To: Frame development
Subject: Quadcopter frame kit, kick-off

A consumer brand sells to hobby pilots who build their own camera quadcopters. It wants an unpowered frame kit under its own label, made under contract: 20,000 kits a year, at most 12 dollars each ex works. Buyers add motors, electronics and battery, using hex keys and a soldering iron. After a crash they must be able to replace only what broke.

**Must fit**
- Motors with two crossed pairs of M3 base holes, 16 and 19 or 25 and 19 mm apart, pulling 15.5 N each, with 10 to 12 inch propellers.
- A 0.5 kg lithium pack of three or four cells, 16.8 V at most. Its current, 15 A per motor and 60 A in all, has to be shared out.
- A 175 g camera gimbal that hooks onto two 10 mm tubes at 60 mm centres, with at least 110 mm clear below them.
- 0.3 kg of flight electronics.

**Targets**
- Frame mass 450 g at most; 600 mm at most across the motor mounts, without propellers.
- A motor mount moves no more than 5 mm at full thrust.
- The craft balances with and without the gimbal, adjusted by hand.
- It lands at 1 m/s at 1.8 kg, survives 10 N sideways on one foot dragged through grass, and stands on a 20-degree slope.
- Rotor vibration should stay out of the picture.
- The pilot can tell one end from the other in the air.
- Outdoor use in sun and damp, up to 40 °C.

Our contract maker is a typical hobby-goods firm. It has moulding and a toolroom, machining, sheet metal and printed samples in house. It buys in circuit boards, rubber goods, extrusions, castings, composite stock, springs, packaging and standard fasteners.

## Design

**How far apart the rotors sit**

The 12 inch propeller sets the smallest frame. I put the motors on a 480 mm diagonal, so neighbours are 480/√2 = 339 mm apart and two 305 mm discs clear each other by 34 mm at the mounts. With mounts of 20.5 mm radius the frame is 521 mm across. I could go out to the 600 mm limit, but bending grows with the cube of arm length, and the sum below rules that out.

Carbon tubes with machined clamps would make good arms, but four sets of clamps and motor plates do not suit a 12 dollar kit. At 80,000 arms a year a steel mould pays, so each arm is one moulding with its motor mount and root included. The material is 30% glass-filled nylon. The arm has a solid spine 7 mm wide and 11.5 mm high, with a light truss on both sides out to thin edge chords.

Counting only the spine, at 6 GPa when damp, the nylon gives 5.1 million N·mm². A 5 mm pultruded carbon rod moulded into it, at 120 GPa, adds 3.7 million. From the root screws at 64.6 mm to the motor at 240 mm, 15.5 × 175³/(3 × 8.8 million) gives 3.2 mm. Without the rod it is 5.2 mm, over the limit. With the rod, but stretched to 600 mm across, it is 5.8 mm. So the rod stays and the diagonal stays at 480 mm.

The arms rise outward by 7 degrees. This lifts the motor mounts 21 mm above the arm's root, away from grass, and costs 1 − cos 7° = 0.7% of thrust.

The arm mould opens square to the plates' seats, so the holes for the threaded brass sleeves come out finished and no slides are needed. Saddles, pins and end stops hold the rod in the mould, and leave small openings in the spine. One tool runs two colours: two blue arms at one end and two black at the other show the pilot which way the craft points.

**A centre that is also the wiring**

The arm roots sit between two plates 18 mm apart. A moulded shell would need another large tool and still need a distribution board inside it. I make both plates from 1.6 mm FR4 and let the lower one carry the current. With 105 µm of copper on each side, a square of track has about 0.16 mΩ, so even 60 A through one square makes 0.6 W.

A blown fuse drops the craft, but so does a short, and that can start a fire too. The box therefore holds a short lead with an 80 A car fuse in it, bought ready made, which the buyer solders between the pack's plug and the plate. At three quarters of its rating the fuse carries the 60 A. At about 3 mΩ a cell, a four-cell pack drives 16.8/0.012 = 1,400 A into a short, so the fuse is of a type that can break 2,000 A at 32 V.

The controllers' pads lie on top of the lower plate. A window in each arm root, and a matching one in the top plate, lets the soldering iron in. The controllers' leads come in between the arm's two posts.

At full thrust the plates hold the arm as a couple: 15.5 × 175.4/19.6 = 139 N in each. Two M2.5 screws at 0.35 N·m clamp the posts to the lower plate with about 1,400 N, so friction at 0.2 holds 280 N.

**Landing on something cheap to break**

Two tube skids would work, but they need tees, cross tubes and clamps. Four identical legs under the arm roots need one tool, and a broken one comes off with two screws.

I want them to spring. At 10 N/mm a leg, 1.8 kg at 1 m/s gives √(40,000 × 1.8) = 268 N. With the rotors still carrying a third of the craft's weight, the rest brings it to 280 N, or 70 N a foot and 7 mm of travel. Glass-filled nylon, about 2.7 times as stiff as ABS, would raise the impact by some 1.6 times and pass it to the arms. ABS itself is good for about 40 MPa, and the landing takes 38. The legs are therefore an ASA/polycarbonate blend, dearer but as springy as ABS and good for about 53 MPa. They are bowed, with an I-section 9.5 mm wide.

The toe is 157 mm from the centre and the screws are at 64.6 mm, so the foot tries to prise the head off. If the leg pivoted on the posts' outer edge at 68.4 mm, the screws would see 70 × 88.6/3.8 = 1,630 N, more than their clamp. I give the arm a third foot, a keel reaching to 77 mm, and step the leg's shoulder up past the plate's edge to meet it. The pull drops to 70 × 80/12.4 = 450 N.

The blend would not stand the screw preload: 700 N under a 4.5 mm head is about 75 MPa. A flanged steel bush in each ear carries it instead.

**Battery against camera**

The gimbal asks for 10 mm tubes at 60 mm centres, so the battery can use the same two rails. A pack strapped to the lower plate would have no guided travel. I hang a small battery plate under two brackets that clip onto the rails.

The mount slides 50 mm, stopped both ways by the grommets that its brackets straddle. At one end the pack is within 1 mm of the craft's centre, for flight without a camera. At the other it is 49 mm out, and 0.5 kg × 49 mm balances 0.175 kg × 140 mm on the opposite side. The 250 mm rails slide out by 57 mm to reach there. In the rated landing the overhanging gimbal puts about 17 MPa into a rail, which is little for carbon.

The rails sit in rubber grommets in four moulded hangers, and the grommets alone hold them. Grub screws would lock them harder, but they need a key, lead vibration past the rubber and can crush the tube. Two beads in each grommet are squeezed by 0.35 mm all round. I estimate 1 N per millimetre of bead, so four beads of 31 mm press with 124 N, and friction at 0.5 holds 62 N a rail. The rated landing, 20 degrees off upright, pushes the 0.72 kg of rails, pack and gimbal with 0.72 × 280/1.8 × sin 20° = 38 N, or 19 N a rail. A firm push with a twist still moves a rail by hand. The rails are roll-wrapped tube with hoop plies, because a knock could split a pultruded one.

The bracket clips are acetal, since nylon softens when warm and damp. Their mouths face sideways, so the pack's weight does not pull straight at the openings. A landing loads them with 0.5 × 280/1.8 = 78 N. I estimate that they let go at about 210 N at 40 °C, still to be tested. Landing 20 degrees off upright also pushes the pack along the rails with 78 × sin 20° = 27 N; whether the clips' friction holds that has yet to be worked out.

**Putting it together**

The factory sets the sleeves and presses in the bushes. Every screw is M2.5, turned with two small keys. Brackets and hangers go onto the rails, then the battery plate is screwed on. The hangers are screwed to the lower plate before the blue arms cover half of their screws. The arms go finger-tight onto the top plate, the lower plate fits over their pips, and the legs close the stack. Then the arm and leg screws are tightened crosswise. Every screw gets a plastics-safe thread locker. Suppliers make the boards and grommets to our drawings; the carbon rods and rails, sleeves, bushes and screws are bought as stock parts.

**Against the memo**

The fused lead lies loose in the box and is not in the model below.

- Mass: not shown yet. I estimate 410 g, or about 440 g with the fused lead, and 10 g under the 450 g limit is too little for an estimate. A complete kit, copper included, has to be weighed.
- Width: met, 521 mm of the 600 mm allowed.
- Motors and propellers: met, with both hole patterns in each mount and about 30 mm between 12 inch discs, since the motors lean inward.
- Movement at full thrust: 3.2 mm by the beam sum. Give in the root is not included, so to be tested.
- Room under the rails: met, 128 mm standing and 121 mm with the legs fully sprung, where 110 mm is asked.
- Balance: partly met. It works for a gimbal centred up to 140 mm out, and a longer reach needs a lighter camera, so the brand must be asked how far out its gimbal sits. The battery and the rails shift by hand. Without a gimbal, the mount stops 1 mm past the centre, so on a craft that is heavy at the blue end the pack must be strapped further toward the black end of its plate: 10 mm there makes up for 0.3 kg of electronics 0.5 × 10/0.3 = 17 mm off centre.
- Slope: met for tipping, open for sliding. The feet's edge lies 111 mm from the centre and the centre of mass is below the top plate at 167 mm, so tipping starts beyond 33 degrees. To stay put at 20 degrees the plastic feet need friction of tan 20° = 0.36; if a trial on smooth, wet ground shows less, they need rubber soles.
- Landing at 1 m/s: to be tested. I estimate 38 MPa in the leg's chords against about 53 for the blend, a reserve of 53/38 = 1.4 at room temperature. The blend is weaker at 40 °C, so this test and the next must be done warm. The rib between the leg's windows has two dimples on each side but no notch to save plastic, because one would see 50 MPa in compression.
- 10 N sideways on a foot: to be tested. I expect a leg to yield at about 14.6 N, where ABS would at 14.6 × 40/53 = 11 N. The leg is the part meant to break, but if it yields below 10 N its section must grow.
- 60 A distribution: heating to be tested, with the fused lead in place. Its 80 A fuse carries the 60 A and is there for a short.
- Electronics: 0.3 kg on the top plate presses with 0.3 × 280/1.8 = 47 N in the landing; to be tested with it.
- Vibration: not met yet. At all four supports only rubber touches the rails; grub screws would give it a hard path. But rubber isolates only if what hangs on it swings well slower than the rotors turn. By the grip estimate a bead's sideways stiffness is about π × 5/0.35 = 45 N/mm, so 0.72 kg on eight beads swings at about 110 Hz, while the rotors hover at some 65 to 95 turns a second. Beads soft enough to isolate would lose the grip that a landing needs, so the gimbal needs soft dampers between its tube clamps and the camera, to be tested in flight. Whether the rubber's grip keeps the rails in place is to be tested with the landing.
- Sun, damp and 40 °C: to be tested. Acetal, EPDM and the legs' blend are chosen for it; ABS weathers in sun, and a black colour only slows that. The blue arms' nylon still needs a UV-stable grade. The grip of clips and grommets after long use needs a test too.
- Telling the ends apart: met by the arm colours.
- Replacing broken parts: met. Arms, legs, plates, hangers and brackets come off with hex keys, but two of the hangers are reached only after the lower plate is off the blue arms. A new lower plate also needs soldering.
- Cost: not costed. The moulded arms, the shared arm tool, the identical legs and the lower plate that doubles as wiring all serve it; the fused lead and the legs' blend add to it. The whole kit must be priced against the 12 dollars before any tool is ordered.

design.py (build123d, millimetres) builds the pieces and their assembly, and ends with product, the parts list, where each made piece names the folder of its shop programs. Its other words: bodies: what moves as one, the first standing still; joins: how the copies of a body hold; joints: a tree, each at 0 in the pose drawn; holds_by: the pair that keeps a setting, or hand, or load; flexible: thin and springy; stops: copies that meet at the end of a range; order: each copy with the way it comes from, and how far; show: about six seconds of the product at work; comes_out: pulls right out; carries: the load of its use; yearly: how many are made in a year; spec: the ratings, loads, sizes and flows of such a product; tools: tool points with their payload.

FILE: design.py
"""S500 quadcopter frame kit with four legs, distribution board, gimbal rails and sliding battery mount."""
import math

from build123d import *


# ---- Layout. The arms lie along x and y. Plates, rails and battery mount have their own axes:
# u along the craft, toward the short tab, and w across it.
MOTOR_DIAGONAL = 480
HEADING = -45  # of u, from x
ARM_ANGLES = (0, 270, 90, 180)  # the blue pair, then the black pair
SWEEP = 7  # arms and motor pads rise outward by this angle
PLATE_T = 1.6
PLATE_GAP = 18
LEG_H = 146
LOWER_TOP_Z = LEG_H + PLATE_T
SEAT_Z = LOWER_TOP_Z + PLATE_GAP
DRAFT, SLIGHT_DRAFT = 1, 0.6

# ---- Fasteners: M2.5 throughout, in heat-set brass sleeves, tightened to 0.35 N m (700 N). The holes are ISO 273 medium.
SCREW_D, SCREW_HOLE, SCREW_L, LEG_SCREW_L = 2.5, 2.9, 6, 10
CAP_D, CAP_H, BUTTON_D, BUTTON_H, KEY_AF = 4.5, 2.5, 4.7, 1.4, 2
# A steel bush in each ear of a leg takes the screw's preload past the plastic. Two screws then hold an arm's posts
# on the lower plate with 280 N of friction, twice the shear of full thrust
BUSH_D, BUSH_FLANGE_D, BUSH_FLANGE_T = 4, 6, 0.5
SLEEVE_D, SLEEVE_L, SLEEVE_HOLE_DEPTH, LEAD_IN = 3.5, 4, 5, 0.3
TOP_SCREWS = ((34, 0), (63, 15), (63, -15))  # from the craft's centre: along the arm, across it
POST_SCREWS = ((64.6, 10), (64.6, -10))
PIP_D, PIP_H, PIP_HOLE = 2, 1.2, 2.2  # moulded pips locate arms and legs in the lower plate
POST_PIPS, LEG_PIP = ((61, 7.6), (61, -7.6)), (60, 0)

# ---- Arm: x from the craft's centre line, z from the floor. Its mould opens along z, square to the plates' seats.
# The heights of chords, spine, rod and pad are counted from the beam's sloping mid-plane
ARM_AXIS_Z = 150.2  # where that plane meets the centre line
BEAM = Plane.XY.offset(ARM_AXIS_Z).rotated((0, -SWEEP, 0))
PAD_X = MOTOR_DIAGONAL / 2
PAD_R, PAD_T, SPOKE_T, PAD_BORE, NECK_R = 20.5, 4, 3.2, 9, 25
PAD_HUB_R, PAD_WINDOW_R, SPOKE_W, PAD_CORNER_R, PAD_BLEND_R = 7.2, 17.1, 6.7, 1.6, 0.5
PAD_DRAFT = SWEEP + DRAFT  # the pad's openings stand square to it, and flare enough to leave the mould
MOTOR_HOLE = 3.2
MOTOR_PATTERN = ((16, -45), (25, -45), (19, 45))  # M3 base of 22xx and 31xx outrunners: spacing, direction
ROOT_HALF, WAIST_HALF, WAIST_X, FLANK_R = 18.5, 11.4, 166, 640
APEX_X, APEX_HALF, SHOULDER_X, FORK_T = 30, 4.3, 60, 5
BLOCK_X = 59  # inner face of the root
FORK_WINDOW = ((38.2, 3.2), (BLOCK_X, 13))
DECK_RISE, DECK_BLEND_R = 1.4, 300  # the level top of the root stands above the plate's seat
CHORD_ROOT_Z, CHORD_W, EDGE_R = -3.3, 1.8, 0.6
SPINE_HALF, SPINE_TOP, SPINE_BOTTOM, ROOF_HALF, RAMP = 3.5, 6, -5.5, 10.5, (217, 223)  # the ramp's ends, along the beam
RIBS_X, TRUSS_PITCH, TRUSS_BAYS, WEB_T, CELL_R = (68.2, 77.6, 89.6, 101.2, 112.6), 19.3, 5, 1.5, 0.9
POST_INNER, POST_OUTER, POST_TOE_X, GUSSET_X, RECESS_X, RECESS_ROOF = 6, 13.8, 68.4, 82, 66, 3.6
LEDGE_DROP, LEDGE_HALF, LEDGE_RUN_OUT, POST_LEAN = 6.8, 17, 1.5, 15  # the posts' sides stand back under a ledge, and lean inward
KEEL_W, KEEL_FOOT, KEEL_END = 4, (73, 77), 86  # a third foot, on which the leg's shoulder bears; a lead passes on each side
ROD_D, ROD_X, ROD_L = 5, 68, 150  # along the beam
POST_CORE_D, POST_CORE_DEPTH = 3, 15  # hollows each post behind its sleeve
ROD_PINS_X, ROD_PIN_D, ROD_SADDLE = (96, 180), 1.5, (2, 3.2)  # what holds the rod across the mould
ROD_STOP = (4, 3.2)  # a block of the mould stands against each end of the rod, so that the melt cannot push it along

# ---- Top plate
SEAT_R, SEAT_HALF, HOLLOW_R, TAB_R, TAB_W, TAB_CORNER_R, TAB_PLAY = 67.5, 17.8, 48, 71, 5, 1, 0.2
ROOT_WINDOW, ROOT_WINDOW_R = ((37.3, 3.6), (59, 15.4)), 2
STRAP_SLOT_W, STRAP_SLOT_HALF, STRAP_SLOT_AT, STRAP_SLOT_BOW = 5.4, 12.3, 41.8, 0.8
SLIT_W, SLIT_FROM, SLIT_TO, SHORT_SLIT_FROM = 3, 12.5, 35.7, 23
LEAD_WINDOW_U, LEAD_WINDOW = -14.2, (15, 28.5)
ARROW = ((-1.8, 0), (6.6, -6.4), (4, 0), (6.6, 6.4))
ROUTER_R = 0.5

# ---- Lower plate
BOARD_HALF, BOARD_CORNER_U, EAR_HALF, EAR_U, SHOULDER_U = 60, 40, 41.5, 57.8, 71
TAB_HALF, SHORT_TAB_U, LONG_TAB_U, SHORT_TAB_R, BOARD_R = 29, 95.5, -102, 5, 2
BOARD_WINDOW_U, BOARD_WINDOW, WINDOW_R = 46.4, (12.6, 20.6), 3
BOARD_SLOTS = (  # from u, to u, at w, width
    (-19.3, 19.3, 0, 3.2), (-14.4, 14.4, 9, 3.2), (-14.4, 14.4, -9, 3.2),
    (-97.6, -60, 0, 3.2), (-97.6, -57, 17.2, 4), (-97.6, -57, -17.2, 4))
SIDE_HOLE_W, SIDE_HOLE_D = 45, 12.5
HANGER_PLACES_U, HANGER_SCREW_PITCH = (65.5, 24.3, -24.3, -65.5), 14
BATTERY_PADS = (  # pole, centre, pad along u and w, plated slot along u and w
    ("+", (80.5, -9), (6, 12), (4, 5)), ("+", (73.5, -9), (6, 12), (4, 5)),
    ("-", (79.5, 9.3), (7.5, 7.5), (4.5, 2)), ("-", (73.3, 9.3), (4, 16), (2, 7)))
# A pair of pads for each speed controller lies on top, where its leads come in between the posts and
# a soldering iron reaches it through the root's window; the pads for accessories face down
ESC_PAD_D, ESC_PAD_AT, ESC_PAD_PITCH = 5.5, 51, 9
SPARE_PAD, SPARE_PADS = (6, 10), ((-15, -45.7), (12, -45.7))  # for accessories: plus, minus
ROUND_SPARE_PADS = ((-6.3, -39.2), (3.3, -39.2))  # a second pair for them, of the controllers' size

# ---- Leg: x from the craft's centre line, z from the floor
LEG_W, LEG_WEB, LEG_FLANGE, LEG_CHORD, LEG_EDGE_R = 9.5, 4.4, 1.8, 2.1, 0.4
LEG_CROWN, LEG_LAND = 1.8, 2.4  # inside the windows, the chords thicken toward a land in the middle, to bear 70 N on the foot
LEG_WINDOW_R, LEG_BEND_R = 3.3, 12  # a window's corners, and the bend of its lower chord
LEG_SHOULDER, LEG_KNEE, LEG_KNEE_R = (75.5, LEG_H), (117.5, 118.3), 14
STEP_X, STEP_END, STEP_FOOT = 70.8, 77, (80, 142)  # past the lower plate's edge, the shoulder steps up to the arm's keel
LEG_OUTER = ((141, 71), (153.3, 0))  # arc from the knee
LEG_INNER = ((145, 0), (138.5, 51.8), (121, 93.3), (70, 130.2))  # two tangent arcs from the heel
LEG_THROAT, LEG_THROAT_R = (59.5, 142.5), 8
TOE_X, TOE_T, INSTEP = 157, 2.5, (151, 6)
LEG_WINDOWS = (((66, 142.3), (79, 124), (83.5, 121), (93.5, 142.3)), ((98, 134), (91.5, 120), (107, 108.5), (116.5, 122.5)))
LEG_RIBS = (((108, 107), (118, 121)), ((120, 81), (142, 89)), ((134, 45), (154, 47.5)), ((140, 2), (156, 2)))
LEG_DIMPLES, LEG_DIMPLE_R = (((90.4, 126.4), 62), ((92.3, 130.1), 242)), 2  # two triangles: centre, the way they point
HEAD_T, HEAD_HALF, HEAD_FROM, HEAD_TO, HEAD_END_W, HEAD_COVE = 4, 14.5, 57.5, 72, 9, 1.8
HEAD_HOLLOWS, HOLLOW_W = ((63.3, 68.7, 140.5), (65, 73, 143.5)), 4  # from x, to x, floor

# ---- Gimbal rails: the usual hook-on size, 10 mm tubes at 60 mm centres
RAIL_D, RAIL_PITCH, RAIL_L, RAIL_END_U, RAIL_DROP = 10, 60, 250, 146, 12.5
RAIL_BORE = 8
RAIL_Z = LEG_H - RAIL_DROP
HANGERS_U = HANGER_PLACES_U[1::2]
HANGER_W, HANGER_T, HANGER_EYE = 21, 2 * SLEEVE_D, 15
EYE_FLAT = 0.5  # at the top of the eye and of the grommet's neck, keeps the grommet from turning with a twisted rail
GROMMET_D, GROMMET_L = 18, 10
GROMMET_BORE, BEAD_R, BEAD_PITCH = 10.3, 0.8, 5  # the bore clears the rail, and two round beads in it grip
GROMMET_GRIP = 0.7  # the free beads are so much closer than the rail, which they hold by friction and which slides by hand

# ---- Battery mount
MOUNT_U, BRACKET_PITCH, BRACKET_SCREW_PITCH = 42, 70, 24
BRACKET_T, BRACKET_H, BRACKET_HALF, BRACKET_BASE_T, BRACKET_BOSS_H, BRACKET_WALL = 10, 30, 15.5, 3, 7, 1.4
STRUT_OUTER, STRUT_INNER = ((15.5, 1), (30.5, 26.8)), ((8.2, BRACKET_BASE_T), (24.8, 33.4))
BRACKET_DIMPLE = (4, 1.4)  # diameter and depth, on both faces of each boss
CLIP_MOUTH, LIP_L, LIP_FLARE = 8.3, 1.8, 30
JAW_ROOT, JAW_TIP = 2, 1.4  # tapered for even strain; the four clips hold the mount by friction
CLIP_GRIP = 0.3  # the free jaws are so much closer than the rail
TRAY_L, TRAY_W, TRAY_WAIST, TRAY_END_L, TRAY_TAPER_L, TRAY_R = 96, 38, 33, 22, 5, 5
TRAY_SLOT, TRAY_SLOT_W = (42, 2.6), 11.5
TRAY_Z = RAIL_Z - BRACKET_H
SLIDE_REACH = (BRACKET_T + GROMMET_L) / 2
SLIDE_RANGE = [round(HANGERS_U[0] + way * (SLIDE_REACH - BRACKET_PITCH / 2) - MOUNT_U, 1) for way in (1, -1)]
# A rail is still fully in use until an end of it comes level with the front bracket or the rear grommet
RAIL_RANGE = [MOUNT_U + (BRACKET_PITCH + BRACKET_T) / 2 - RAIL_END_U, HANGERS_U[1] - GROMMET_L / 2 - RAIL_END_U + RAIL_L]


def turned(point, angle):
    """A point of a plane, turned about the origin."""
    p = Vector(*point).rotate(Axis.Z, angle)
    return p.X, p.Y


def both_sides(half):
    """The corners of a shape that is symmetric about x, counter-clockwise, from those of one side in rising x."""
    return [(x, -y) for x, y in half] + [(x, y) for x, y in reversed(half)]


def sharp_corners(sketch):
    """The vertices at which the outline of a sketch in the making turns suddenly."""
    def ways(vertex):
        return [e % end for e in sketch.edges() for end in (0, 1) if (e @ end - Vector(vertex)).length < 1e-4]

    return [v for v in sketch.vertices() if abs(Vector.dot(*ways(v))) < 0.99]


def drafted(sketch, plane, depth, angle=DRAFT):
    """The sketch laid on the plane and drawn out to one side with draft. A negative angle widens it."""
    solids, pull = [], plane if depth > 0 else plane.reverse()
    for face in sketch.faces():
        prism = Solid.extrude(plane * face, plane.z_dir * depth)
        walls = [f for f in prism.faces() if abs(f.normal_at().dot(plane.z_dir)) < 0.01]
        solids.append(prism.draft(walls, pull, angle))
    return solids


def parted(sketch, plane, depth, angle=DRAFT):
    """The same to both sides of a parting plane."""
    return drafted(sketch, plane, depth, angle) + drafted(sketch, plane, -depth, angle)


def sleeve_hole(depth=SLEEVE_HOLE_DEPTH):
    """The room of a sleeve under z = 0, with its lead-in."""
    r = SLEEVE_D / 2
    with BuildPart() as hole:
        with BuildSketch(Plane.XZ):
            Polygon((0, -depth), (r, -depth), (r, -LEAD_IN), (r + LEAD_IN, 0), (0, 0), align=None)
        revolve(axis=Axis.Z)
    return hole.part


def pip():
    """A locating pip on z = 0, with its lead-in."""
    with BuildPart() as part:
        Cylinder(PIP_D / 2, PIP_H, align=(Align.CENTER, Align.CENTER, Align.MIN))
        chamfer(part.edges().group_by(Axis.Z)[-1], LEAD_IN)
    return part.part


# ================================================================ Arm
def level(z):
    return Plane.XY.offset(z)


def beam_z(x, above=0):
    """The height at x of what lies so far above the beam's mid-plane."""
    return ARM_AXIS_Z + x * math.tan(math.radians(SWEEP)) + above / math.cos(math.radians(SWEEP))


def pad_plane(above=0):
    return Plane((PAD_X, 0, beam_z(PAD_X)), BEAM.x_dir, BEAM.z_dir).offset(above)


def flank(x):
    """Half the arm's width at x."""
    return min(ROOT_HALF, WAIST_HALF + FLANK_R - math.sqrt(FLANK_R**2 - (x - WAIST_X) ** 2))


def arm_plan():
    with BuildSketch() as plan:
        Polygon(*both_sides([(APEX_X, APEX_HALF), (SHOULDER_X, ROOT_HALF), (PAD_X, ROOT_HALF)]), align=None)
        with Locations(*[(WAIST_X, side * (WAIST_HALF + FLANK_R)) for side in (1, -1)]):
            Circle(FLANK_R, mode=Mode.SUBTRACT)
        with Locations((PAD_X, 0)):
            Circle(PAD_R)
        fillet(plan.vertices().filter_by_position(Axis.X, PAD_X - PAD_R, PAD_X), NECK_R)
        fillet(plan.vertices().filter_by_position(Axis.X, APEX_X - 1, APEX_X + 1), 1)
        fillet(plan.vertices().filter_by_position(Axis.X, SHOULDER_X - 1, SHOULDER_X + 1), 5)
        fillet(plan.vertices().filter_by_position(Axis.X, RIBS_X[0], RIBS_X[1]), 40)
        # The walls' draft starts at the posts' feet
        offset(amount=PLATE_GAP * math.tan(math.radians(SLIGHT_DRAFT)))
    return plan.sketch


def truss_cells(below=False):
    """Bays with one diagonal each at the root, then a zigzag, on both sides of the spine: the rooms above the beam's mid-plane, or below it."""
    def spine(x):
        return x, SPINE_HALF - WEB_T / 2

    def chord(x):
        return x, min(flank(x), LEDGE_HALF + CHORD_W / 2) - CHORD_W + WEB_T / 2

    cells = []
    for bay, (a, b) in enumerate(zip(RIBS_X, RIBS_X[1:])):
        if bay % 2:
            cells += [(spine(a), spine(b), chord(a)), (spine(b), chord(b), chord(a))]
        else:
            cells += [(spine(a), spine(b), chord(b)), (spine(a), chord(b), chord(a))]
    nodes = [RIBS_X[-1] + k * TRUSS_PITCH for k in range(TRUSS_BAYS + 1)]
    cells += [(spine(x), chord(x + TRUSS_PITCH / 2), chord(max(x - TRUSS_PITCH / 2, nodes[0]))) for x in nodes]
    cells += [(spine(x), spine(x + TRUSS_PITCH), chord(x + TRUSS_PITCH / 2)) for x in nodes[:-1]]
    if below:
        # The first bay spares the gusset's outer wall
        cells[1] = (spine(RIBS_X[0]), Vector(spine(RIBS_X[0])) * 0.2 + Vector(chord(RIBS_X[1])) * 0.8, (RIBS_X[0], POST_OUTER))
        # A last, blind cell hollows the ramp from below, so that it cools without sinking
        cells += [(spine(nodes[-1]), spine(PAD_X - PAD_R + 2), chord(nodes[-1] + TRUSS_PITCH / 2))]
    rooms = []
    for corners in cells:
        with BuildSketch() as cell:
            Polygon(*corners, align=None)
            offset(amount=-WEB_T / 2, kind=Kind.INTERSECTION, mode=Mode.REPLACE)
            fillet(cell.vertices(), CELL_R)
            mirror(about=Plane.XZ)
        rooms += drafted(cell.sketch, level(beam_z(tuple(corners[0])[0] + WEB_T)), -13 if below else 11, -SLIGHT_DRAFT)
    return rooms


def pad_openings(below=False):
    """Windows, bore and motor holes: the rooms above the middle of the spokes, or below it."""
    with BuildSketch() as pad:
        Circle(PAD_WINDOW_R)
        Circle(PAD_HUB_R, mode=Mode.SUBTRACT)
        for angle in (45, -45):
            Rectangle(2 * PAD_R, SPOKE_W, rotation=angle, mode=Mode.SUBTRACT)
        fillet([v for v in pad.vertices() if abs(v.Y) > 0.01], PAD_CORNER_R)
        Circle(PAD_BORE / 2)
        for spacing, angle in MOTOR_PATTERN:
            with PolarLocations(spacing / 2, 2, angle):
                Circle(MOTOR_HOLE / 2)
    return drafted(pad.sketch, pad_plane((PAD_T - SPOKE_T) / 2), (SPOKE_T / 2 + 0.1) * (-1 if below else 1), -PAD_DRAFT)


def pad_recess():
    """The spokes are recessed from below for the motor screws' heads."""
    with BuildSketch() as recess:
        Circle(PAD_WINDOW_R + 0.6)
    return drafted(recess.sketch, pad_plane(PAD_T / 2 - SPOKE_T), -1, -PAD_DRAFT)


def chord_underside(end):
    """The line along which the mould parts: corners in x and z, out to x = end."""
    return [(x, beam_z(x, z)) for x, z in ((0, CHORD_ROOT_Z), (GUSSET_X, CHORD_ROOT_Z), (WAIST_X, -PAD_T / 2), (end, -PAD_T / 2))]


def under_fork(half=PAD_R):
    """The room under the root's open triangle, up to the root's inner face."""
    top, low = SEAT_Z - FORK_T, LEG_H
    with BuildPart() as room:
        with BuildSketch(Plane.XZ):
            Polygon((0, low), (BLOCK_X + (top - low) * math.tan(math.radians(DRAFT)), low), (BLOCK_X, top), (0, top), align=None)
        extrude(amount=half, both=True)
    return room.part


def under_ledges():
    """The room beside the posts, under the ledge that runs out along each side of the root."""
    with BuildSketch() as room:
        with Locations(Location((BLOCK_X, LEDGE_HALF), LEDGE_RUN_OUT)):
            Rectangle(2 * (RIBS_X[2] - BLOCK_X), PAD_R / 2, align=(Align.CENTER, Align.MIN))
    side = drafted(room.sketch, level(SEAT_Z - LEDGE_DROP), LEDGE_DROP - PLATE_GAP - 1, -POST_LEAN)[0]
    return [side, side.mirror(Plane.XZ)]


def root_recess():
    """The hollow between the posts, through which the speed controller's leads enter."""
    with BuildSketch() as recess:
        with Locations((RECESS_X, 0)):
            RectangleRounded(2 * (RECESS_X - BLOCK_X), 2 * POST_INNER - 1, 1, align=(Align.MAX, Align.CENTER))
    return drafted(recess.sketch, level(SEAT_Z - RECESS_ROOF), RECESS_ROOF - PLATE_GAP, -DRAFT)


TOP_SLEEVES = [Pos(*p, SEAT_Z) for p in TOP_SCREWS]
POST_SLEEVES = [Pos(*p, LOWER_TOP_Z) * Rot(180, 0, 0) for p in POST_SCREWS]
ROD_PLACE = BEAM.location * Location((ROD_X, 0, 0), (0, 90, 0))


def post_holes():
    with BuildSketch() as core:
        Circle(POST_CORE_D / 2)
    with BuildPart() as holes:
        with Locations(*POST_SLEEVES):
            add([sleeve_hole(), *drafted(core.sketch, Plane.XY, -POST_CORE_DEPTH, SLIGHT_DRAFT)])
    return holes.solids()


def rod_rests():
    """The rooms of the two saddles and the two end stops on which the rod is laid in the mould."""
    with BuildSketch() as saddle:
        Rectangle(*ROD_SADDLE)
    with BuildSketch() as stop:
        Rectangle(*ROD_STOP)
    inner, outer = [BEAM.from_local_coords((x, 0, -ROD_D / 2)).X for x in (ROD_X, ROD_X + ROD_L)]
    rests = [(saddle, x, -1) for x in ROD_PINS_X] + [(stop, inner - ROD_STOP[0] / 2, 0), (stop, outer + ROD_STOP[0] / 2, 0)]
    return [drafted(shape.sketch, Plane((x, 0, beam_z(x, z))), SPINE_BOTTOM - 1, -SLIGHT_DRAFT)[0] for shape, x, z in rests]


def make_arm():
    """Glass-filled nylon, moulded round a carbon rod."""
    deck, end, half = SEAT_Z + DECK_RISE, PAD_X + 2 * PAD_R, PAD_T / 2
    deck_end = (deck - beam_z(0, half)) / math.tan(math.radians(SWEEP))
    plan = drafted(arm_plan(), level(LOWER_TOP_Z), beam_z(end) - LOWER_TOP_Z, SLIGHT_DRAFT)
    with BuildPart() as spine:
        with BuildSketch(Plane(BEAM.origin, BEAM.y_dir, BEAM.x_dir).offset(BLOCK_X - 1)):
            Polygon(*[(y, z) for z, y in reversed(both_sides([(SPINE_BOTTOM, SPINE_HALF), (-half + 0.1, ROOF_HALF),
                                                              (half - 0.1, ROOF_HALF), (SPINE_TOP, SPINE_HALF)]))], align=None)
        extrude(amount=PAD_X - BLOCK_X)
        with BuildSketch(Plane(BEAM.origin, BEAM.x_dir, -BEAM.y_dir)):
            Polygon(*both_sides([(0, SPINE_TOP + 1), (RAMP[0] - 1.5, SPINE_TOP + 1), (RAMP[1] + 1.5, half - 1)]), align=None)
        extrude(amount=PAD_R, both=True, mode=Mode.INTERSECT)
    with BuildPart() as posts:
        for z, x, inner in ((LOWER_TOP_Z, POST_TOE_X, POST_INNER + 0.2), (beam_z(GUSSET_X, CHORD_ROOT_Z) + 1, GUSSET_X + 1.5, POST_INNER)):
            with BuildSketch(level(z)):
                with Locations((BLOCK_X - 1, inner)):
                    Rectangle(x - BLOCK_X + 1, ROOT_HALF, align=Align.MIN)
        loft(ruled=True)
        add(plan, mode=Mode.INTERSECT)
        with Locations(Location((*POST_PIPS[0], LOWER_TOP_Z), (180, 0, 0))):
            add(pip())
        mirror(about=Plane.XZ)
    with BuildPart() as keel:
        for z, x, draft in ((LOWER_TOP_Z, KEEL_FOOT[1], 0), (beam_z(KEEL_END, SPINE_BOTTOM + 0.5), KEEL_END, 0.15)):
            with BuildSketch(level(z)):
                Polygon(*both_sides([(KEEL_FOOT[0] - draft, KEEL_W / 2 + draft), (x, KEEL_W / 2 + draft)]), align=None)
        loft(ruled=True)
    with BuildPart() as arm:
        # Chords, deck and pad: the side view, trimmed to the plan
        with BuildSketch(Plane.XZ) as side:
            Polygon(*chord_underside(end), (end, beam_z(end, half)), (deck_end, deck), (0, deck), align=None)
            fillet(side.vertices().filter_by_position(Axis.X, deck_end - 1, deck_end + 1), DECK_BLEND_R)
        extrude(amount=PAD_R + 1, both=True)
        add(plan, mode=Mode.INTERSECT)
        top = arm.faces().filter_by(lambda f: f.normal_at().Z > 0.9)
        fillet([e for e in top.edges() if sum(e in f.edges() for f in top) == 1], EDGE_R)
        add([spine.part, posts.part, keel.part])
        add([under_fork(), *under_ledges(), *root_recess(), *post_holes()], mode=Mode.SUBTRACT)
        # Seat of the top plate, with the notch for its tab, the fork's window, and the sleeves' holes
        with BuildSketch(level(SEAT_Z)) as seat:
            Rectangle(SEAT_R + TAB_PLAY, 2 * PAD_R, align=(Align.MIN, Align.CENTER))
            Rectangle(TAB_R + TAB_PLAY, TAB_W + 2 * TAB_PLAY, align=(Align.MIN, Align.CENTER))
            fillet([v for v in seat.vertices() if abs(v.Y) < TAB_W], TAB_CORNER_R)
        extrude(amount=2 * DECK_RISE, mode=Mode.SUBTRACT)
        with BuildSketch(mode=Mode.PRIVATE) as window:
            Polygon(*both_sides(FORK_WINDOW), align=None)
            fillet(window.vertices(), 1.2)
        add(drafted(window.sketch, level(SEAT_Z - FORK_T), FORK_T + 1, -DRAFT), mode=Mode.SUBTRACT)
        with Locations(*TOP_SLEEVES):
            add(sleeve_hole(), mode=Mode.SUBTRACT)
        # Truss and motor pad
        add(truss_cells() + truss_cells(below=True), mode=Mode.SUBTRACT)
        add(pad_openings() + pad_openings(below=True) + pad_recess(), mode=Mode.SUBTRACT)
        motor_seat = arm.faces().filter_by(BEAM).filter_by(lambda f: f.normal_at().Z > 0).sort_by(Axis.X)[-1]
        windows = [w for w in motor_seat.inner_wires() if w.center().X > PAD_X - PAD_R and len(w.edges()) > 2]
        fillet([e for w in windows for e in w.edges()], PAD_BLEND_R)
        # The rod, and the marks of the pins, saddles and end stops that hold it in the mould
        with Locations(ROD_PLACE):
            add(make_rod(), mode=Mode.SUBTRACT)
        with Locations(*[(x, 0, beam_z(x)) for x in ROD_PINS_X]):
            Cylinder(ROD_PIN_D / 2, SPINE_TOP + 1, align=(Align.CENTER, Align.CENTER, Align.MIN), mode=Mode.SUBTRACT)
        add(rod_rests(), mode=Mode.SUBTRACT)
    return arm.part


# ================================================================ Leg
def leg_bow():
    """The side view, without toe and step."""
    with BuildSketch() as profile:
        with BuildLine():
            Polyline(LEG_INNER[3], LEG_THROAT, (LEG_THROAT[0], LEG_H + 1), (LEG_SHOULDER[0] - 1.5, LEG_H + 1), LEG_KNEE)
            ThreePointArc(LEG_KNEE, *LEG_OUTER)
            Line(LEG_OUTER[1], LEG_INNER[0])
            shin = ThreePointArc(*LEG_INNER[:3])
            TangentArc(*LEG_INNER[2:], tangent=shin % 1)
        make_face()
        for corner, radius in ((LEG_KNEE, LEG_KNEE_R), (LEG_INNER[3], LEG_THROAT_R)):
            fillet(profile.vertices().sort_by_distance((*corner, 0))[0], radius)
    return profile.sketch


def leg_profile():
    with BuildSketch() as profile:
        add(leg_bow())
        Polygon((INSTEP[0], 0), (TOE_X, 0), (TOE_X, TOE_T), INSTEP, align=None)
        Polygon((STEP_X - 1, STEP_FOOT[1]), STEP_FOOT, (STEP_END, LOWER_TOP_Z + 1), (STEP_X - 1, LOWER_TOP_Z + 1), align=None)
        for corner, radius in ((INSTEP, 2), ((TOE_X, TOE_T), 1), (STEP_FOOT, 2)):
            fillet(profile.vertices().sort_by_distance((*corner, 0))[0], radius)
    return profile.sketch


def leg_cell(corners, wall, radius):
    """What lies inside a wall along the leg's edges and inside these corners, rounded."""
    with BuildSketch() as cell:
        add(leg_bow())
        offset(amount=-wall, mode=Mode.REPLACE)
        Polygon(*corners, align=None, mode=Mode.INTERSECT)
        for bend in [v for v in sharp_corners(cell) if math.dist((v.X, v.Y), LEG_INNER[3]) < LEG_THROAT_R]:
            fillet(bend, LEG_BEND_R)
        fillet(sharp_corners(cell), radius)
    return cell.sketch


def head_section():
    """The head seen along the leg: two ears, which a cove blends into the blade."""
    lean, blade, ear = math.tan(math.radians(SLIGHT_DRAFT)), LEG_W / 2, LEG_H - HEAD_T
    with BuildSketch() as section:
        with BuildLine():
            cove, tip = [(y, ear + (y - POST_SCREWS[0][1]) * lean) for y in (blade + HEAD_COVE, HEAD_HALF)]
            root = (blade, ear - HEAD_COVE / 2)
            Polyline(cove, tip, (HEAD_HALF, LEG_H), (0, LEG_H), (0, root[1] - HEAD_COVE / 2), root)
            TangentArc(cove, root, tangent=Vector(cove) - Vector(tip))
        make_face()
        mirror(about=Plane.YZ)
    return section.sketch


def plate_seat():
    """The room of the lower plate's edge, between the head's top and the step."""
    with BuildPart() as room:
        with BuildSketch(Plane.XZ):
            Polygon((HEAD_FROM - 3, LEG_H), (STEP_X, LEG_H), (STEP_X + LEAD_IN, LOWER_TOP_Z), (HEAD_FROM - 3, LOWER_TOP_Z), align=None)
        extrude(amount=HEAD_HALF + 3, both=True)
    return room.part


def head_hollow():
    """Cores out the head and the step where the blade meets them."""
    with BuildPart() as room:
        for start, end, floor in HEAD_HOLLOWS:
            with BuildSketch(mode=Mode.PRIVATE) as hollow:
                with Locations(((start + end) / 2, 0)):
                    RectangleRounded(end - start, HOLLOW_W, 1.5)
            add(drafted(hollow.sketch, level(LOWER_TOP_Z), floor - LOWER_TOP_Z))
    return room.part


def make_leg():
    """An I-section bow in a black ASA/polycarbonate blend, moulded on its side."""
    flank_w = (LEG_W - LEG_LAND) / 2
    flare = math.degrees(math.atan(LEG_CROWN / flank_w))
    with BuildPart() as leg:
        add(parted(leg_profile(), Plane.XZ, LEG_W / 2))
        sides = leg.faces().filter_by(Plane.XZ)
        fillet(sides.edges(), LEG_EDGE_R)
        split(bisect_by=Plane.XY.offset(LOWER_TOP_Z), keep=Keep.BOTTOM)
        add(plate_seat(), mode=Mode.SUBTRACT)
        for corners in LEG_WINDOWS:
            with BuildSketch(mode=Mode.PRIVATE) as waist:
                add(leg_cell(corners, LEG_CHORD, LEG_WINDOW_R))
                offset(amount=-LEG_CROWN, mode=Mode.REPLACE)
            add(parted(waist.sketch, Plane.XZ, LEG_W / 2, -DRAFT), mode=Mode.SUBTRACT)
            for side in (1, -1):
                add(drafted(waist.sketch, Plane.XZ.offset(side * LEG_LAND / 2), side * flank_w, -flare), mode=Mode.SUBTRACT)
        with BuildSketch(mode=Mode.PRIVATE) as pockets:
            for (a, b), (c, d) in zip(LEG_RIBS, LEG_RIBS[1:]):
                rib = LEG_FLANGE / 2
                add(leg_cell([(a[0], a[1] - rib), (c[0] - 10, c[1] + rib), (c[0], c[1] + rib), (d[0], d[1] + rib), (d[0], b[1] - rib), (b[0], b[1] - rib)], LEG_FLANGE, 1.7))
            with BuildSketch() as dimples:
                for centre, angle in LEG_DIMPLES:
                    with Locations(centre):
                        RegularPolygon(LEG_DIMPLE_R, 3, rotation=angle)
                fillet(dimples.vertices(), 0.6)
        for side in (1, -1):
            for pocket in drafted(pockets.sketch, Plane.XZ.offset(side * LEG_WEB / 2), side * LEG_W / 2, -DRAFT):
                floor = pocket.faces().sort_by(lambda f: abs(f.center().Y))[0]
                add(pocket.fillet(LEG_EDGE_R, floor.edges()), mode=Mode.SUBTRACT)
        # The head's flange, which the bushes hold to the lower plate
        with BuildPart() as head:
            with BuildSketch(Plane.XY.offset(LEG_H)) as flange:
                ends = [(POST_SCREWS[0][0] + way * HEAD_END_W / 2, HEAD_HALF) for way in (-1, 1)]
                Polygon(*both_sides([(HEAD_FROM, LEG_WEB / 2), *ends, (HEAD_TO, LEG_WEB / 2)]), align=None)
                fillet([v for v in flange.vertices() if abs(v.Y) > LEG_WEB], 3)
                with Locations(*POST_SCREWS):
                    Circle(BUSH_D / 2, mode=Mode.SUBTRACT)
            extrude(amount=-2 * HEAD_T)
            with BuildSketch(Plane.YZ):
                add(head_section())
            extrude(amount=TOE_X, mode=Mode.INTERSECT)
        add(head_hollow(), mode=Mode.SUBTRACT)
        with Locations((*LEG_PIP, LEG_H)):
            add(pip())
    return leg.part


# ================================================================ Plates, with x along u and y along w
def round_the_arms(points):
    """Points given along and across one arm, at all four arms, in the plates' axes."""
    return [turned(p, angle - HEADING) for angle in ARM_ANGLES for p in points]


def top_plate_outline():
    """The routed outline and openings."""
    with BuildSketch() as plate:
        with BuildLine():
            for angle in range(45, 360, 90):
                seat = [(SEAT_R, -SEAT_HALF), (SEAT_R, -TAB_W / 2), (TAB_R, -TAB_W / 2), (TAB_R, TAB_W / 2), (SEAT_R, TAB_W / 2), (SEAT_R, SEAT_HALF)]
                Polyline(*[turned(p, angle) for p in seat])
                ThreePointArc(turned(seat[-1], angle), turned((HOLLOW_R, 0), angle + 45), turned(seat[0], angle + 90))
        make_face()
        fillet(plate.vertices(), TAB_CORNER_R)
        with BuildSketch(mode=Mode.PRIVATE) as window:
            Polygon(*both_sides(ROOT_WINDOW), align=None)
            fillet(window.vertices(), ROOT_WINDOW_R)
        with PolarLocations(0, 4, 45):
            add(window.sketch, mode=Mode.SUBTRACT)
        for side in (1, -1):
            tips = side * (STRAP_SLOT_AT + STRAP_SLOT_BOW)
            SlotArc(Edge.make_three_point_arc((-STRAP_SLOT_HALF, tips), (0, side * STRAP_SLOT_AT), (STRAP_SLOT_HALF, tips)), STRAP_SLOT_W, mode=Mode.SUBTRACT)
        for angle, start in ((0, SLIT_FROM), (90, SLIT_FROM), (180, SHORT_SLIT_FROM), (270, SLIT_FROM)):
            with PolarLocations((start + SLIT_TO) / 2, 1, angle):
                SlotOverall(SLIT_TO - start, SLIT_W, mode=Mode.SUBTRACT)
        with Locations((LEAD_WINDOW_U, 0)):
            RectangleRounded(*LEAD_WINDOW, WINDOW_R, mode=Mode.SUBTRACT)
        with BuildSketch(mode=Mode.SUBTRACT) as arrow:
            Polygon(*ARROW, align=None)
            fillet(arrow.vertices(), ROUTER_R)
    return plate.sketch


def make_top_plate():
    with BuildPart() as plate:
        extrude(top_plate_outline(), amount=PLATE_T, dir=(0, 0, 1))
        with Locations(*round_the_arms(TOP_SCREWS)):
            Hole(SCREW_HOLE / 2)
    return plate.part


def hanger_screws(places):
    return [(u, side * (RAIL_PITCH + way * HANGER_SCREW_PITCH) / 2) for u in places for side in (-1, 1) for way in (-1, 1)]


def on_rails(places):
    return [(u, side * RAIL_PITCH / 2) for u in places for side in (-1, 1)]


PIP_HOLES = round_the_arms([*POST_PIPS, LEG_PIP])
# Plus, minus. The plus pads are those nearer to the craft's long axis
ESC_PADS = [sorted(round_the_arms([(ESC_PAD_AT, way * ESC_PAD_PITCH / 2) for way in (-1, 1)])[k:k + 2], key=lambda p: abs(p[1])) for k in range(0, 8, 2)]


def lower_plate_outline():
    """The routed outline and openings."""
    middle = [(SHOULDER_U, TAB_HALF), (SHOULDER_U, EAR_HALF), (EAR_U, EAR_HALF), (BOARD_CORNER_U, BOARD_HALF)]
    with BuildSketch() as plate:
        Polygon(*both_sides([(LONG_TAB_U, TAB_HALF), *[(-u, w) for u, w in middle], *reversed(middle), (SHORT_TAB_U, TAB_HALF)]), align=None)
        corners = plate.vertices().sort_by(Axis.X)
        fillet(corners[:-2], BOARD_R)
        fillet(plate.vertices().group_by(Axis.X)[-1], SHORT_TAB_R)
        with GridLocations(2 * BOARD_WINDOW_U, 0, 2, 1):
            RectangleRounded(*BOARD_WINDOW, WINDOW_R, mode=Mode.SUBTRACT)
        for start, end, w, width in BOARD_SLOTS:
            with Locations(((start + end) / 2, w)):
                SlotOverall(end - start, width, mode=Mode.SUBTRACT)
        with Locations((0, SIDE_HOLE_W)):
            Circle(SIDE_HOLE_D / 2, mode=Mode.SUBTRACT)
    return plate.sketch


def make_lower_plate():
    with BuildPart() as plate:
        extrude(lower_plate_outline(), amount=PLATE_T, dir=(0, 0, 1))
        with Locations(*round_the_arms(POST_SCREWS), *hanger_screws(HANGER_PLACES_U)):
            Hole(SCREW_HOLE / 2)
        with Locations(*PIP_HOLES):
            Hole(PIP_HOLE / 2)
        with BuildSketch():
            for _, centre, _, (along, across) in BATTERY_PADS:
                with Locations(centre):
                    SlotOverall(max(along, across), min(along, across), rotation=90 * (across > along))
        extrude(amount=PLATE_T, mode=Mode.SUBTRACT)
    return plate.part


TRAY_SCREWS = [(u * BRACKET_PITCH / 2, w * BRACKET_SCREW_PITCH / 2) for u in (-1, 1) for w in (-1, 1)]


def battery_plate_outline():
    """The routed outline and the strap slots."""
    end = [(TRAY_L / 2 - TRAY_END_L - TRAY_TAPER_L, TRAY_WAIST / 2), (TRAY_L / 2 - TRAY_END_L, TRAY_W / 2), (TRAY_L / 2, TRAY_W / 2)]
    with BuildSketch() as plate:
        Polygon(*both_sides([(-u, w) for u, w in reversed(end)] + end), align=None)
        fillet(plate.vertices(), TRAY_R)
        with GridLocations(0, 2 * TRAY_SLOT_W, 1, 2):
            SlotOverall(*TRAY_SLOT, mode=Mode.SUBTRACT)
    return plate.sketch


def make_battery_plate():
    with BuildPart() as plate:
        extrude(battery_plate_outline(), amount=PLATE_T, dir=(0, 0, 1))
        with Locations(*TRAY_SCREWS):
            Hole(SCREW_HOLE / 2)
    return plate.part


# ================================================================ Hanger, grommet and bracket, with x along the rail
HANGER_SLEEVES = [Pos(0, way * HANGER_SCREW_PITCH / 2) for way in (-1, 1)]
BRACKET_SLEEVES = [Pos(0, way * BRACKET_SCREW_PITCH / 2) * Rot(180, 0, 0) for way in (-1, 1)]


def eye(diameter, length):
    """The room of a straight seat along z, with a lead-in at both ends."""
    r, z = diameter / 2, length / 2
    with BuildPart() as room:
        with BuildSketch(Plane.XZ):
            Polygon((0, -z), (r + LEAD_IN, -z), (r, LEAD_IN - z), (r, z - LEAD_IN), (r + LEAD_IN, z), (0, z), align=None)
        revolve(axis=Axis.Z)
    return room.part


def make_hanger():
    """A D-shaped eye. Its flat top, at z = 0, has two sleeves for screws."""
    with BuildPart() as hanger:
        with BuildSketch(mode=Mode.PRIVATE) as outline:
            with Locations((0, -RAIL_DROP)):
                Circle(HANGER_W / 2)
                Rectangle(HANGER_W, RAIL_DROP + 1, align=(Align.CENTER, Align.MIN))
        add(parted(outline.sketch, Plane.YZ, HANGER_T / 2))
        split(bisect_by=Plane.XY, keep=Keep.BOTTOM)
        with BuildPart(mode=Mode.SUBTRACT):
            with Locations(Location((0, 0, -RAIL_DROP), (0, 90, 0))):
                add(eye(HANGER_EYE, HANGER_T))
            split(bisect_by=Plane.XY.offset(HANGER_EYE / 2 - EYE_FLAT - RAIL_DROP), keep=Keep.BOTTOM)
        with Locations(*HANGER_SLEEVES):
            add(sleeve_hole(), mode=Mode.SUBTRACT)
    return hanger.part


def make_grommet():
    """Rubber of 50 Shore A, whose beads hold the rail by friction."""
    with BuildPart() as grommet:
        with BuildSketch() as section:
            with Locations((0, GROMMET_BORE / 2)):
                Rectangle(GROMMET_L, (GROMMET_D - GROMMET_BORE) / 2, align=(Align.CENTER, Align.MIN))
            fillet(section.vertices().group_by(Axis.Y)[-1], 1)
            fillet(section.vertices().group_by(Axis.Y)[0], 0.6)
            with Locations((0, (RAIL_D - GROMMET_GRIP) / 2 + BEAD_R)), GridLocations(BEAD_PITCH, 0, 2, 1):
                Circle(BEAD_R)
        revolve(axis=Axis.X)
        with BuildSketch(Plane.YZ):
            Circle(HANGER_EYE / 2)
            with Locations((0, HANGER_EYE / 2 - EYE_FLAT)):
                Rectangle(HANGER_EYE, 1, align=(Align.CENTER, Align.MIN), mode=Mode.SUBTRACT)
        neck = extrude(amount=HANGER_T / 2, both=True, mode=Mode.PRIVATE)
        with BuildPart(mode=Mode.SUBTRACT):
            Box(HANGER_T, 2 * GROMMET_D, 2 * GROMMET_D)
            add(neck, mode=Mode.SUBTRACT)
    return grommet.part


def bracket_profile():
    centre, bore = Vector(RAIL_PITCH / 2, BRACKET_H), (RAIL_D - CLIP_GRIP) / 2
    jaw = math.degrees(math.asin(CLIP_MOUTH / 2 / bore))
    taper = (JAW_ROOT - JAW_TIP) / (1 + math.cos(math.radians(jaw)))  # the clip's outside lies so far off its bore
    with BuildSketch() as profile:
        Polygon((0, -1), (BRACKET_HALF, -1), *STRUT_OUTER, *reversed(STRUT_INNER), (0, BRACKET_BASE_T), align=None)
        with BuildSketch(mode=Mode.SUBTRACT) as window:
            Polygon(*STRUT_OUTER, *reversed(STRUT_INNER), align=None)
            offset(amount=-BRACKET_WALL, kind=Kind.INTERSECTION, mode=Mode.REPLACE)
            Rectangle(RAIL_PITCH, BRACKET_BOSS_H, align=Align.MIN, mode=Mode.SUBTRACT)
            with Locations(centre):
                Circle(bore + JAW_ROOT, mode=Mode.SUBTRACT)
            fillet(window.vertices(), 0.8)
        with Locations(centre - Vector(taper, 0)):
            Circle(bore + JAW_ROOT - taper)
        with Locations(centre):
            Circle(bore - LEAD_IN, mode=Mode.SUBTRACT)
            Polygon((0, 0), turned((RAIL_D, 0), -jaw), (2 * RAIL_D, 0), turned((RAIL_D, 0), jaw), align=None, mode=Mode.SUBTRACT)
        for side in (1, -1):
            with Locations(centre + Vector(*turned((bore + JAW_TIP / 2, 0), side * jaw))):
                SlotCenterPoint(turned((LIP_L / 2, 0), side * LIP_FLARE), turned((LIP_L, 0), side * LIP_FLARE), JAW_TIP - 0.1)
        # Acetal is notch-sensitive, so the struts run into base and clips with a radius
        fillet([v for v in sharp_corners(profile) if 0 < v.X < centre.X and v.Y > 0], BRACKET_WALL / 2)
        mirror(about=Plane.YZ)
    return profile.sketch


def make_bracket():
    """A V of two open struts, each with a clip that springs on a rail. Its flat base is at z = 0."""
    with BuildPart() as bracket:
        add(parted(bracket_profile(), Plane.YZ, BRACKET_T / 2, SLIGHT_DRAFT))
        split(bisect_by=Plane.XY, keep=Keep.TOP)
        with Locations(*[Location((0, w, BRACKET_H), (0, 90, 0)) for _, w in on_rails([0])]):
            add(eye(RAIL_D - CLIP_GRIP, BRACKET_T), mode=Mode.SUBTRACT)
        # A boss of twice the sleeve's size swells out of each strut's inner face
        with Locations(*BRACKET_SLEEVES):
            Cylinder(SLEEVE_D, SLEEVE_HOLE_DEPTH + 1, align=(Align.CENTER, Align.CENTER, Align.MAX))
            with Locations((0, 0, -SLEEVE_HOLE_DEPTH - 1)):
                Cone(SLEEVE_D / 2, SLEEVE_D, BRACKET_BOSS_H - SLEEVE_HOLE_DEPTH - 1.1, align=(Align.CENTER, Align.CENTER, Align.MAX))
            add(sleeve_hole(), mode=Mode.SUBTRACT)
        with BuildSketch(mode=Mode.PRIVATE) as dimples:
            with Locations((0, BRACKET_BOSS_H / 2)), GridLocations(BRACKET_SCREW_PITCH + 1, 0, 2, 1):
                Circle(BRACKET_DIMPLE[0] / 2)
        for side in (1, -1):
            add(drafted(dimples.sketch, Plane.YZ.offset(side * BRACKET_T / 2), -side * BRACKET_DIMPLE[1]), mode=Mode.SUBTRACT)
    return bracket.part


# ================================================================ Bought parts
def make_rod():
    with BuildPart() as rod:
        Cylinder(ROD_D / 2, ROD_L, align=(Align.CENTER, Align.CENTER, Align.MIN))
    return rod.part


def make_rail():
    with BuildPart() as rail:
        with BuildSketch(Plane.YZ):
            Circle(RAIL_D / 2)
            Circle(RAIL_BORE / 2, mode=Mode.SUBTRACT)
        extrude(amount=-RAIL_L)
        chamfer(rail.edges().filter_by(GeomType.CIRCLE).group_by(SortBy.RADIUS)[-1], LEAD_IN)
    return rail.part


def make_sleeve():
    with BuildPart() as sleeve:
        with BuildSketch():
            Circle(SLEEVE_D / 2)
            Circle(SCREW_D / 2, mode=Mode.SUBTRACT)
        extrude(amount=-SLEEVE_L)
    return sleeve.part


def make_bush():
    """A flanged compression limiter. The flange's outer face is at z = 0."""
    with BuildPart() as bush:
        with BuildSketch(Plane.XZ):
            bore, body, end = SCREW_HOLE / 2, BUSH_D / 2, BUSH_FLANGE_T + HEAD_T
            Polygon((bore, 0), (BUSH_FLANGE_D / 2, 0), (BUSH_FLANGE_D / 2, BUSH_FLANGE_T), (body, BUSH_FLANGE_T),
                    (body, end - LEAD_IN), (body - 0.1, end), (bore, end), align=None)
        revolve(axis=Axis.Z)
    return bush.part


def screw(length, head, key):
    """A socket screw. head: the corners of its head's half section, from the bearing face up."""
    r = SCREW_D / 2
    with BuildPart() as part:
        with BuildSketch(Plane.XZ):
            Polygon((0, -length), (r - LEAD_IN, -length), (r, LEAD_IN - length), (r, 0), *head, align=None)
        revolve(axis=Axis.Z)
        with BuildSketch(Plane.XY.offset(head[-1][1])):
            RegularPolygon(key / 2, 6, major_radius=False)
        extrude(amount=-0.6 * key, mode=Mode.SUBTRACT)
    return part.part


def make_cap_screw(length):
    return screw(length, [(CAP_D / 2, 0), (CAP_D / 2, CAP_H - 0.25), (CAP_D / 2 - 0.25, CAP_H), (0, CAP_H)], KEY_AF)


def make_button_screw():
    with BuildPart() as part:
        add(screw(SCREW_L, [(BUTTON_D / 2, 0), (BUTTON_D / 2, BUTTON_H), (0, BUTTON_H)], 1.5))
        fillet(part.edges().filter_by(GeomType.CIRCLE).group_by(Axis.Z)[-1], 1.2)
    return part.part


# ================================================================ Assembly
CRAFT = Rot(0, 0, HEADING)
ARMS = [Rot(0, 0, angle) for angle in ARM_ANGLES]
HANGERS = [CRAFT * Pos(u, w, LEG_H) for u, w in on_rails(HANGERS_U)]
BRACKETS = [CRAFT * Pos(MOUNT_U + way * BRACKET_PITCH / 2, 0, TRAY_Z) for way in (1, -1)]
UPWARD = Rot(180, 0, 0)
BUSH_Z = LEG_H - HEAD_T - BUSH_FLANGE_T

if __name__ == "__main__":
    arm, rod, leg, hanger, bracket, rail, grommet = make_arm(), make_rod(), make_leg(), make_hanger(), make_bracket(), make_rail(), make_grommet()
    sleeve, short_screw, long_screw = make_sleeve(), make_cap_screw(SCREW_L), make_cap_screw(LEG_SCREW_L)
    button_screw, bush = make_button_screw(), make_bush()
    assembly = Compound(children=[
        CRAFT * Pos(0, 0, LEG_H) * make_lower_plate(),  # Lower plate-1
        CRAFT * Pos(0, 0, SEAT_Z) * make_top_plate(),  # Top plate-1
        *[place * arm for place in ARMS[:2]],  # Blue arm
        *[place * arm for place in ARMS[2:]],  # Black arm
        *[place * ROD_PLACE * rod for place in ARMS],  # Arm rod
        *[place * at * sleeve for place in ARMS for at in TOP_SLEEVES + POST_SLEEVES],  # Arm sleeve
        *[place * leg for place in ARMS],  # Leg
        *[place * Pos(*p, SEAT_Z + PLATE_T) * short_screw for place in ARMS for p in TOP_SCREWS],  # Top screw
        *[place * Pos(*p, BUSH_Z) * bush for place in ARMS for p in POST_SCREWS],  # Leg bush
        *[place * Pos(*p, BUSH_Z) * UPWARD * long_screw for place in ARMS for p in POST_SCREWS],  # Leg screw
        *[place * hanger for place in HANGERS],  # Hanger
        *[place * at * sleeve for place in HANGERS for at in HANGER_SLEEVES],  # Hanger sleeve
        *[place * Pos(0, 0, -RAIL_DROP) * grommet for place in HANGERS],  # Grommet
        *[CRAFT * Pos(*p, LOWER_TOP_Z) * short_screw for p in hanger_screws(HANGERS_U)],  # Hanger screw
        *[CRAFT * Pos(*p, RAIL_Z) * rail for p in on_rails([RAIL_END_U])],  # Rail
        *[place * bracket for place in BRACKETS],  # Battery bracket
        *[place * at * sleeve for place in BRACKETS for at in BRACKET_SLEEVES],  # Bracket sleeve
        CRAFT * Pos(MOUNT_U, 0, TRAY_Z - PLATE_T) * make_battery_plate(),  # Battery plate-1
        *[CRAFT * Pos(MOUNT_U + u, w, TRAY_Z - PLATE_T) * UPWARD * button_screw for u, w in TRAY_SCREWS],  # Battery plate screw
    ])


def copies(name, count, first=1):
    return [f"{name}-{k}" for k in range(first, first + count)]


def at(u, w, z):
    """A point given in the craft's axes."""
    return [round(v, 3) for v in (*turned((u, w), HEADING), z)]


FORE, AFT, UP, DOWN = at(1, 0, 0), at(-1, 0, 0), [0, 0, 1], [0, 0, -1]
ARM_NAMES = copies("Blue arm", 2) + copies("Black arm", 2)
SIDES = ("near", "far")
MOUNT = ["Battery plate-1", *copies("Battery bracket", 2), *copies("Bracket sleeve", 4), *copies("Battery plate screw", 4)]


def arm_steps(k):
    return {"group": f"arm {k + 1}", "steps": [
        {"put": [f"Arm rod-{k + 1}"]},
        {"put": [ARM_NAMES[k]], "from": UP, "travel": 20},
        {"put": copies("Arm sleeve", 3, 5 * k + 1), "from": UP, "travel": 10},
        {"put": copies("Arm sleeve", 2, 5 * k + 4), "from": DOWN, "travel": 10}]}


def hanger_steps(k):
    return {"group": f"hanger {k + 1}", "steps": [
        {"put": [f"Hanger-{k + 1}"]},
        {"put": copies("Hanger sleeve", 2, 2 * k + 1), "from": UP, "travel": 10},
        {"put": [f"Grommet-{k + 1}"], "from": FORE, "travel": 15}]}


def leg_steps(k):
    return {"group": f"leg {k + 1}", "steps": [
        {"put": [f"Leg-{k + 1}"]},
        {"put": copies("Leg bush", 2, 2 * k + 1), "from": DOWN, "travel": 10}]}


def bracket_steps(k):
    return {"group": f"bracket {k + 1}", "steps": [
        {"put": [f"Battery bracket-{k + 1}"]},
        {"put": copies("Bracket sleeve", 2, 2 * k + 1), "from": DOWN, "travel": 10}]}


# The kit has no motor, sensor or switch. Its one cable, the pack's fused lead, lies loose in the box and is not
# listed as a piece. Its one supply rail is the copper of the lower plate:
# a lithium-polymer pack of 3 or 4 cells (16.8 V at most, 60 A) on the short tab feeds four pairs of pads
# for the buyer's speed controllers (15 A each) and two pairs for accessories. The buyer solders on all leads.
product = {
    "name": "S500 quadcopter frame kit",
    "yearly": 20000,
    "pieces": {
        "Blue arm": {"folder": "arm", "material": "PA6-GF30", "finish": "#6fbdf0 plastic"},
        "Black arm": {"folder": "arm", "material": "PA6-GF30", "finish": "black plastic"},
        "Leg": {"folder": "leg", "material": "ASA+PC", "finish": "black plastic"},
        # The plates' black is solder mask, and that of rods and rails is their bare carbon and resin
        "Top plate": {"folder": "top_plate", "material": "FR4", "finish": "black plastic"},
        "Lower plate": {"folder": "lower_plate", "material": "FR4", "finish": "black plastic"},
        "Battery plate": {"folder": "battery_plate", "material": "FR4", "finish": "black plastic"},
        "Hanger": {"folder": "hanger", "material": "PA6-GF30", "finish": "black plastic"},
        "Grommet": {"folder": "grommet", "material": "rubber EPDM", "finish": "black rubber"},
        # The brackets are of a carbon-black, UV-stable acetal, whose clips stay stiff when warm and damp.
        # Only the bracket's two clips spring; its base and struts are stiff
        "Battery bracket": {"folder": "battery_bracket", "material": "acetal (POM)", "finish": "black plastic", "flexible": True},
        "Arm rod": {"bought": "pultruded carbon fibre rod 5 x 150", "material": "carbon fibre", "finish": "black plastic", "grams": 4.6},
        # The rails' hoop plies stand knocks that could split a pultruded tube
        "Rail": {"bought": "roll-wrapped carbon fibre tube 10 x 8 x 250, lengthwise and hoop plies, ground", "material": "carbon fibre", "finish": "black plastic", "grams": 11},
        # Sleeves and bushes are drawn at the size of their holes, without the knurl that sinks into the wall
        "Arm sleeve": {"bought": "INSERT M2.5x4"},
        "Hanger sleeve": {"bought": "INSERT M2.5x4"},
        "Bracket sleeve": {"bought": "INSERT M2.5x4"},
        "Leg bush": {"bought": "flanged compression limiter for M2.5, knurled, 4 x 4, flange 6 x 0.5", "material": "steel", "finish": "blackened steel", "grams": 0.3},
        # Every screw goes in with a thread locker that is safe for plastics; it is not listed as a piece
        "Top screw": {"bought": "ISO4762 M2.5x6", "finish": "blackened steel"},
        "Hanger screw": {"bought": "ISO4762 M2.5x6", "finish": "blackened steel"},
        "Leg screw": {"bought": "ISO4762 M2.5x10", "finish": "blackened steel"},
        "Battery plate screw": {"bought": "ISO7380 M2.5x6", "finish": "blackened steel"},
    },
    "bodies": {"frame": ["Lower plate-1"], "near rail": ["Rail-1"], "far rail": ["Rail-2"], "battery mount": MOUNT},
    "joins": [
        *[[ARM_NAMES[k], f"Arm rod-{k + 1}", "overmould"] for k in range(4)],
        *[[f"Grommet-{k + 1}", f"Hanger-{k + 1}", "snap"] for k in range(4)],
        *[[name, f"Leg-{k // 2 + 1}", "press"] for k, name in enumerate(copies("Leg bush", 8))],
        *[[name, ARM_NAMES[k // 5], "press"] for k, name in enumerate(copies("Arm sleeve", 20))],
        *[[name, f"Hanger-{k // 2 + 1}", "press"] for k, name in enumerate(copies("Hanger sleeve", 8))],
        *[[name, f"Battery bracket-{k // 2 + 1}", "press"] for k, name in enumerate(copies("Bracket sleeve", 4))],
    ],
    "joints": [
        # Two grommets carry each rail and hold it by friction.
        # A rail has no stop: pulled on firmly, it comes out at either end. The range is that of its use
        *[{"name": f"{side} rail slide", "type": "slide", "on": "frame", "moves": f"{side} rail", "at": at(*on_rails([0])[k], RAIL_Z), "axis": FORE,
           "range": RAIL_RANGE, "comes_out": True, "holds_by": [f"Grommet-{k + 1}", f"Rail-{k + 1}"]} for k, side in enumerate(SIDES)],
        {"name": "battery slide", "type": "slide", "on": "frame", "moves": "battery mount", "at": at(MOUNT_U, -RAIL_PITCH / 2, RAIL_Z), "axis": FORE,
         "range": SLIDE_RANGE, "holds_by": ["Battery bracket-1", "Rail-1"]},
    ],
    "stops": [{"joint": "battery slide", "at": end, "between": [f"Battery bracket-{k + 1}", "Grommet-1"]} for k, end in enumerate(SLIDE_RANGE)],
    "order": [
        *[hanger_steps(k) for k in range(4)],
        *[bracket_steps(k) for k in range(2)],
        *[arm_steps(k) for k in range(4)],
        *[leg_steps(k) for k in range(4)],
        {"group": "undercarriage", "steps": [
            {"put": ["@bracket 2"]},
            {"put": copies("Rail", 2), "from": FORE, "travel": 130},
            {"put": ["@hanger 1"], "from": FORE, "travel": 140},
            {"put": ["@hanger 2"], "from": FORE, "travel": 140},
            {"put": ["@hanger 3"], "from": AFT, "travel": 55},
            {"put": ["@hanger 4"], "from": AFT, "travel": 55},
            {"put": ["@bracket 1"], "from": FORE, "travel": 85},
            {"put": ["Battery plate-1"], "from": DOWN, "travel": 15},
            {"put": copies("Battery plate screw", 4), "from": DOWN, "travel": 15}]},
        {"group": "lower deck", "steps": [
            {"put": ["Lower plate-1"]},
            {"put": ["@undercarriage"], "from": DOWN, "travel": 30},
            {"put": copies("Hanger screw", 8), "from": UP, "travel": 15}]},
        # Each arm is screwed to the top plate first, finger-tight until the legs are on; the lower plate then drops over their pips
        {"put": ["Top plate-1"]},
        *[step for k in range(4) for step in (
            {"put": [f"@arm {k + 1}"], "from": DOWN, "travel": 30},
            {"put": copies("Top screw", 3, 3 * k + 1), "from": UP, "travel": 15})],
        {"put": ["@lower deck"], "from": DOWN, "travel": 30},
        *[step for k, angle in enumerate(ARM_ANGLES) for step in (
            {"put": [f"@leg {k + 1}"], "path": [[0, 0, -PLATE_T], [round(v) for v in (*turned((40, 0), angle), 0)]]},
            {"put": copies("Leg screw", 2, 2 * k + 1), "from": DOWN, "travel": 15})],
    ],
    "show": [
        {"move": {"battery slide": SLIDE_RANGE[0]}, "seconds": 1.2},
        {"move": {"near rail slide": RAIL_RANGE[0], "far rail slide": RAIL_RANGE[0]}, "seconds": 1.3},
        {"move": {"battery slide": 0}, "seconds": 1.2},
        {"move": {"near rail slide": 0, "far rail slide": 0}, "seconds": 1.3},
    ],
    "tools": [{"on": "Battery plate-1", "at": at(MOUNT_U, 0, TRAY_Z - PLATE_T), "payload_kg": 0.5}],
    # Battery, gimbal, the four drives together, and the electronics
    "carries": [{"on": ["Battery plate-1"], "newtons": 5}, {"on": copies("Rail", 2), "newtons": 1.75}, {"on": ARM_NAMES, "newtons": 4}, {"on": ["Top plate-1"], "newtons": 3}],
    "spec": {"grams": 410, "volts": 16.8, "size": [MOTOR_DIAGONAL + 2 * PAD_R, MOTOR_DIAGONAL + 2 * PAD_R, None],
             "loads": [
                 # Full thrust on each pad
                 *[{"on": name, "newtons": 15.5, "way": UP, "at": [round(v, 1) for v in (place * pad_plane().location).position]}
                   for name, place in zip(ARM_NAMES, ARMS)],
                 # A firm landing of a 1.8 kg craft, at one metre a second on legs of 10 N/mm each
                 {"on": "Top plate-1", "newtons": 280, "way": DOWN},
                 # One foot drags sideways through grass, with half the craft's weight on it
                 {"on": "Leg-1", "newtons": 10, "way": [0, 1, 0], "at": [INSTEP[0], 0, 0]}]},
}
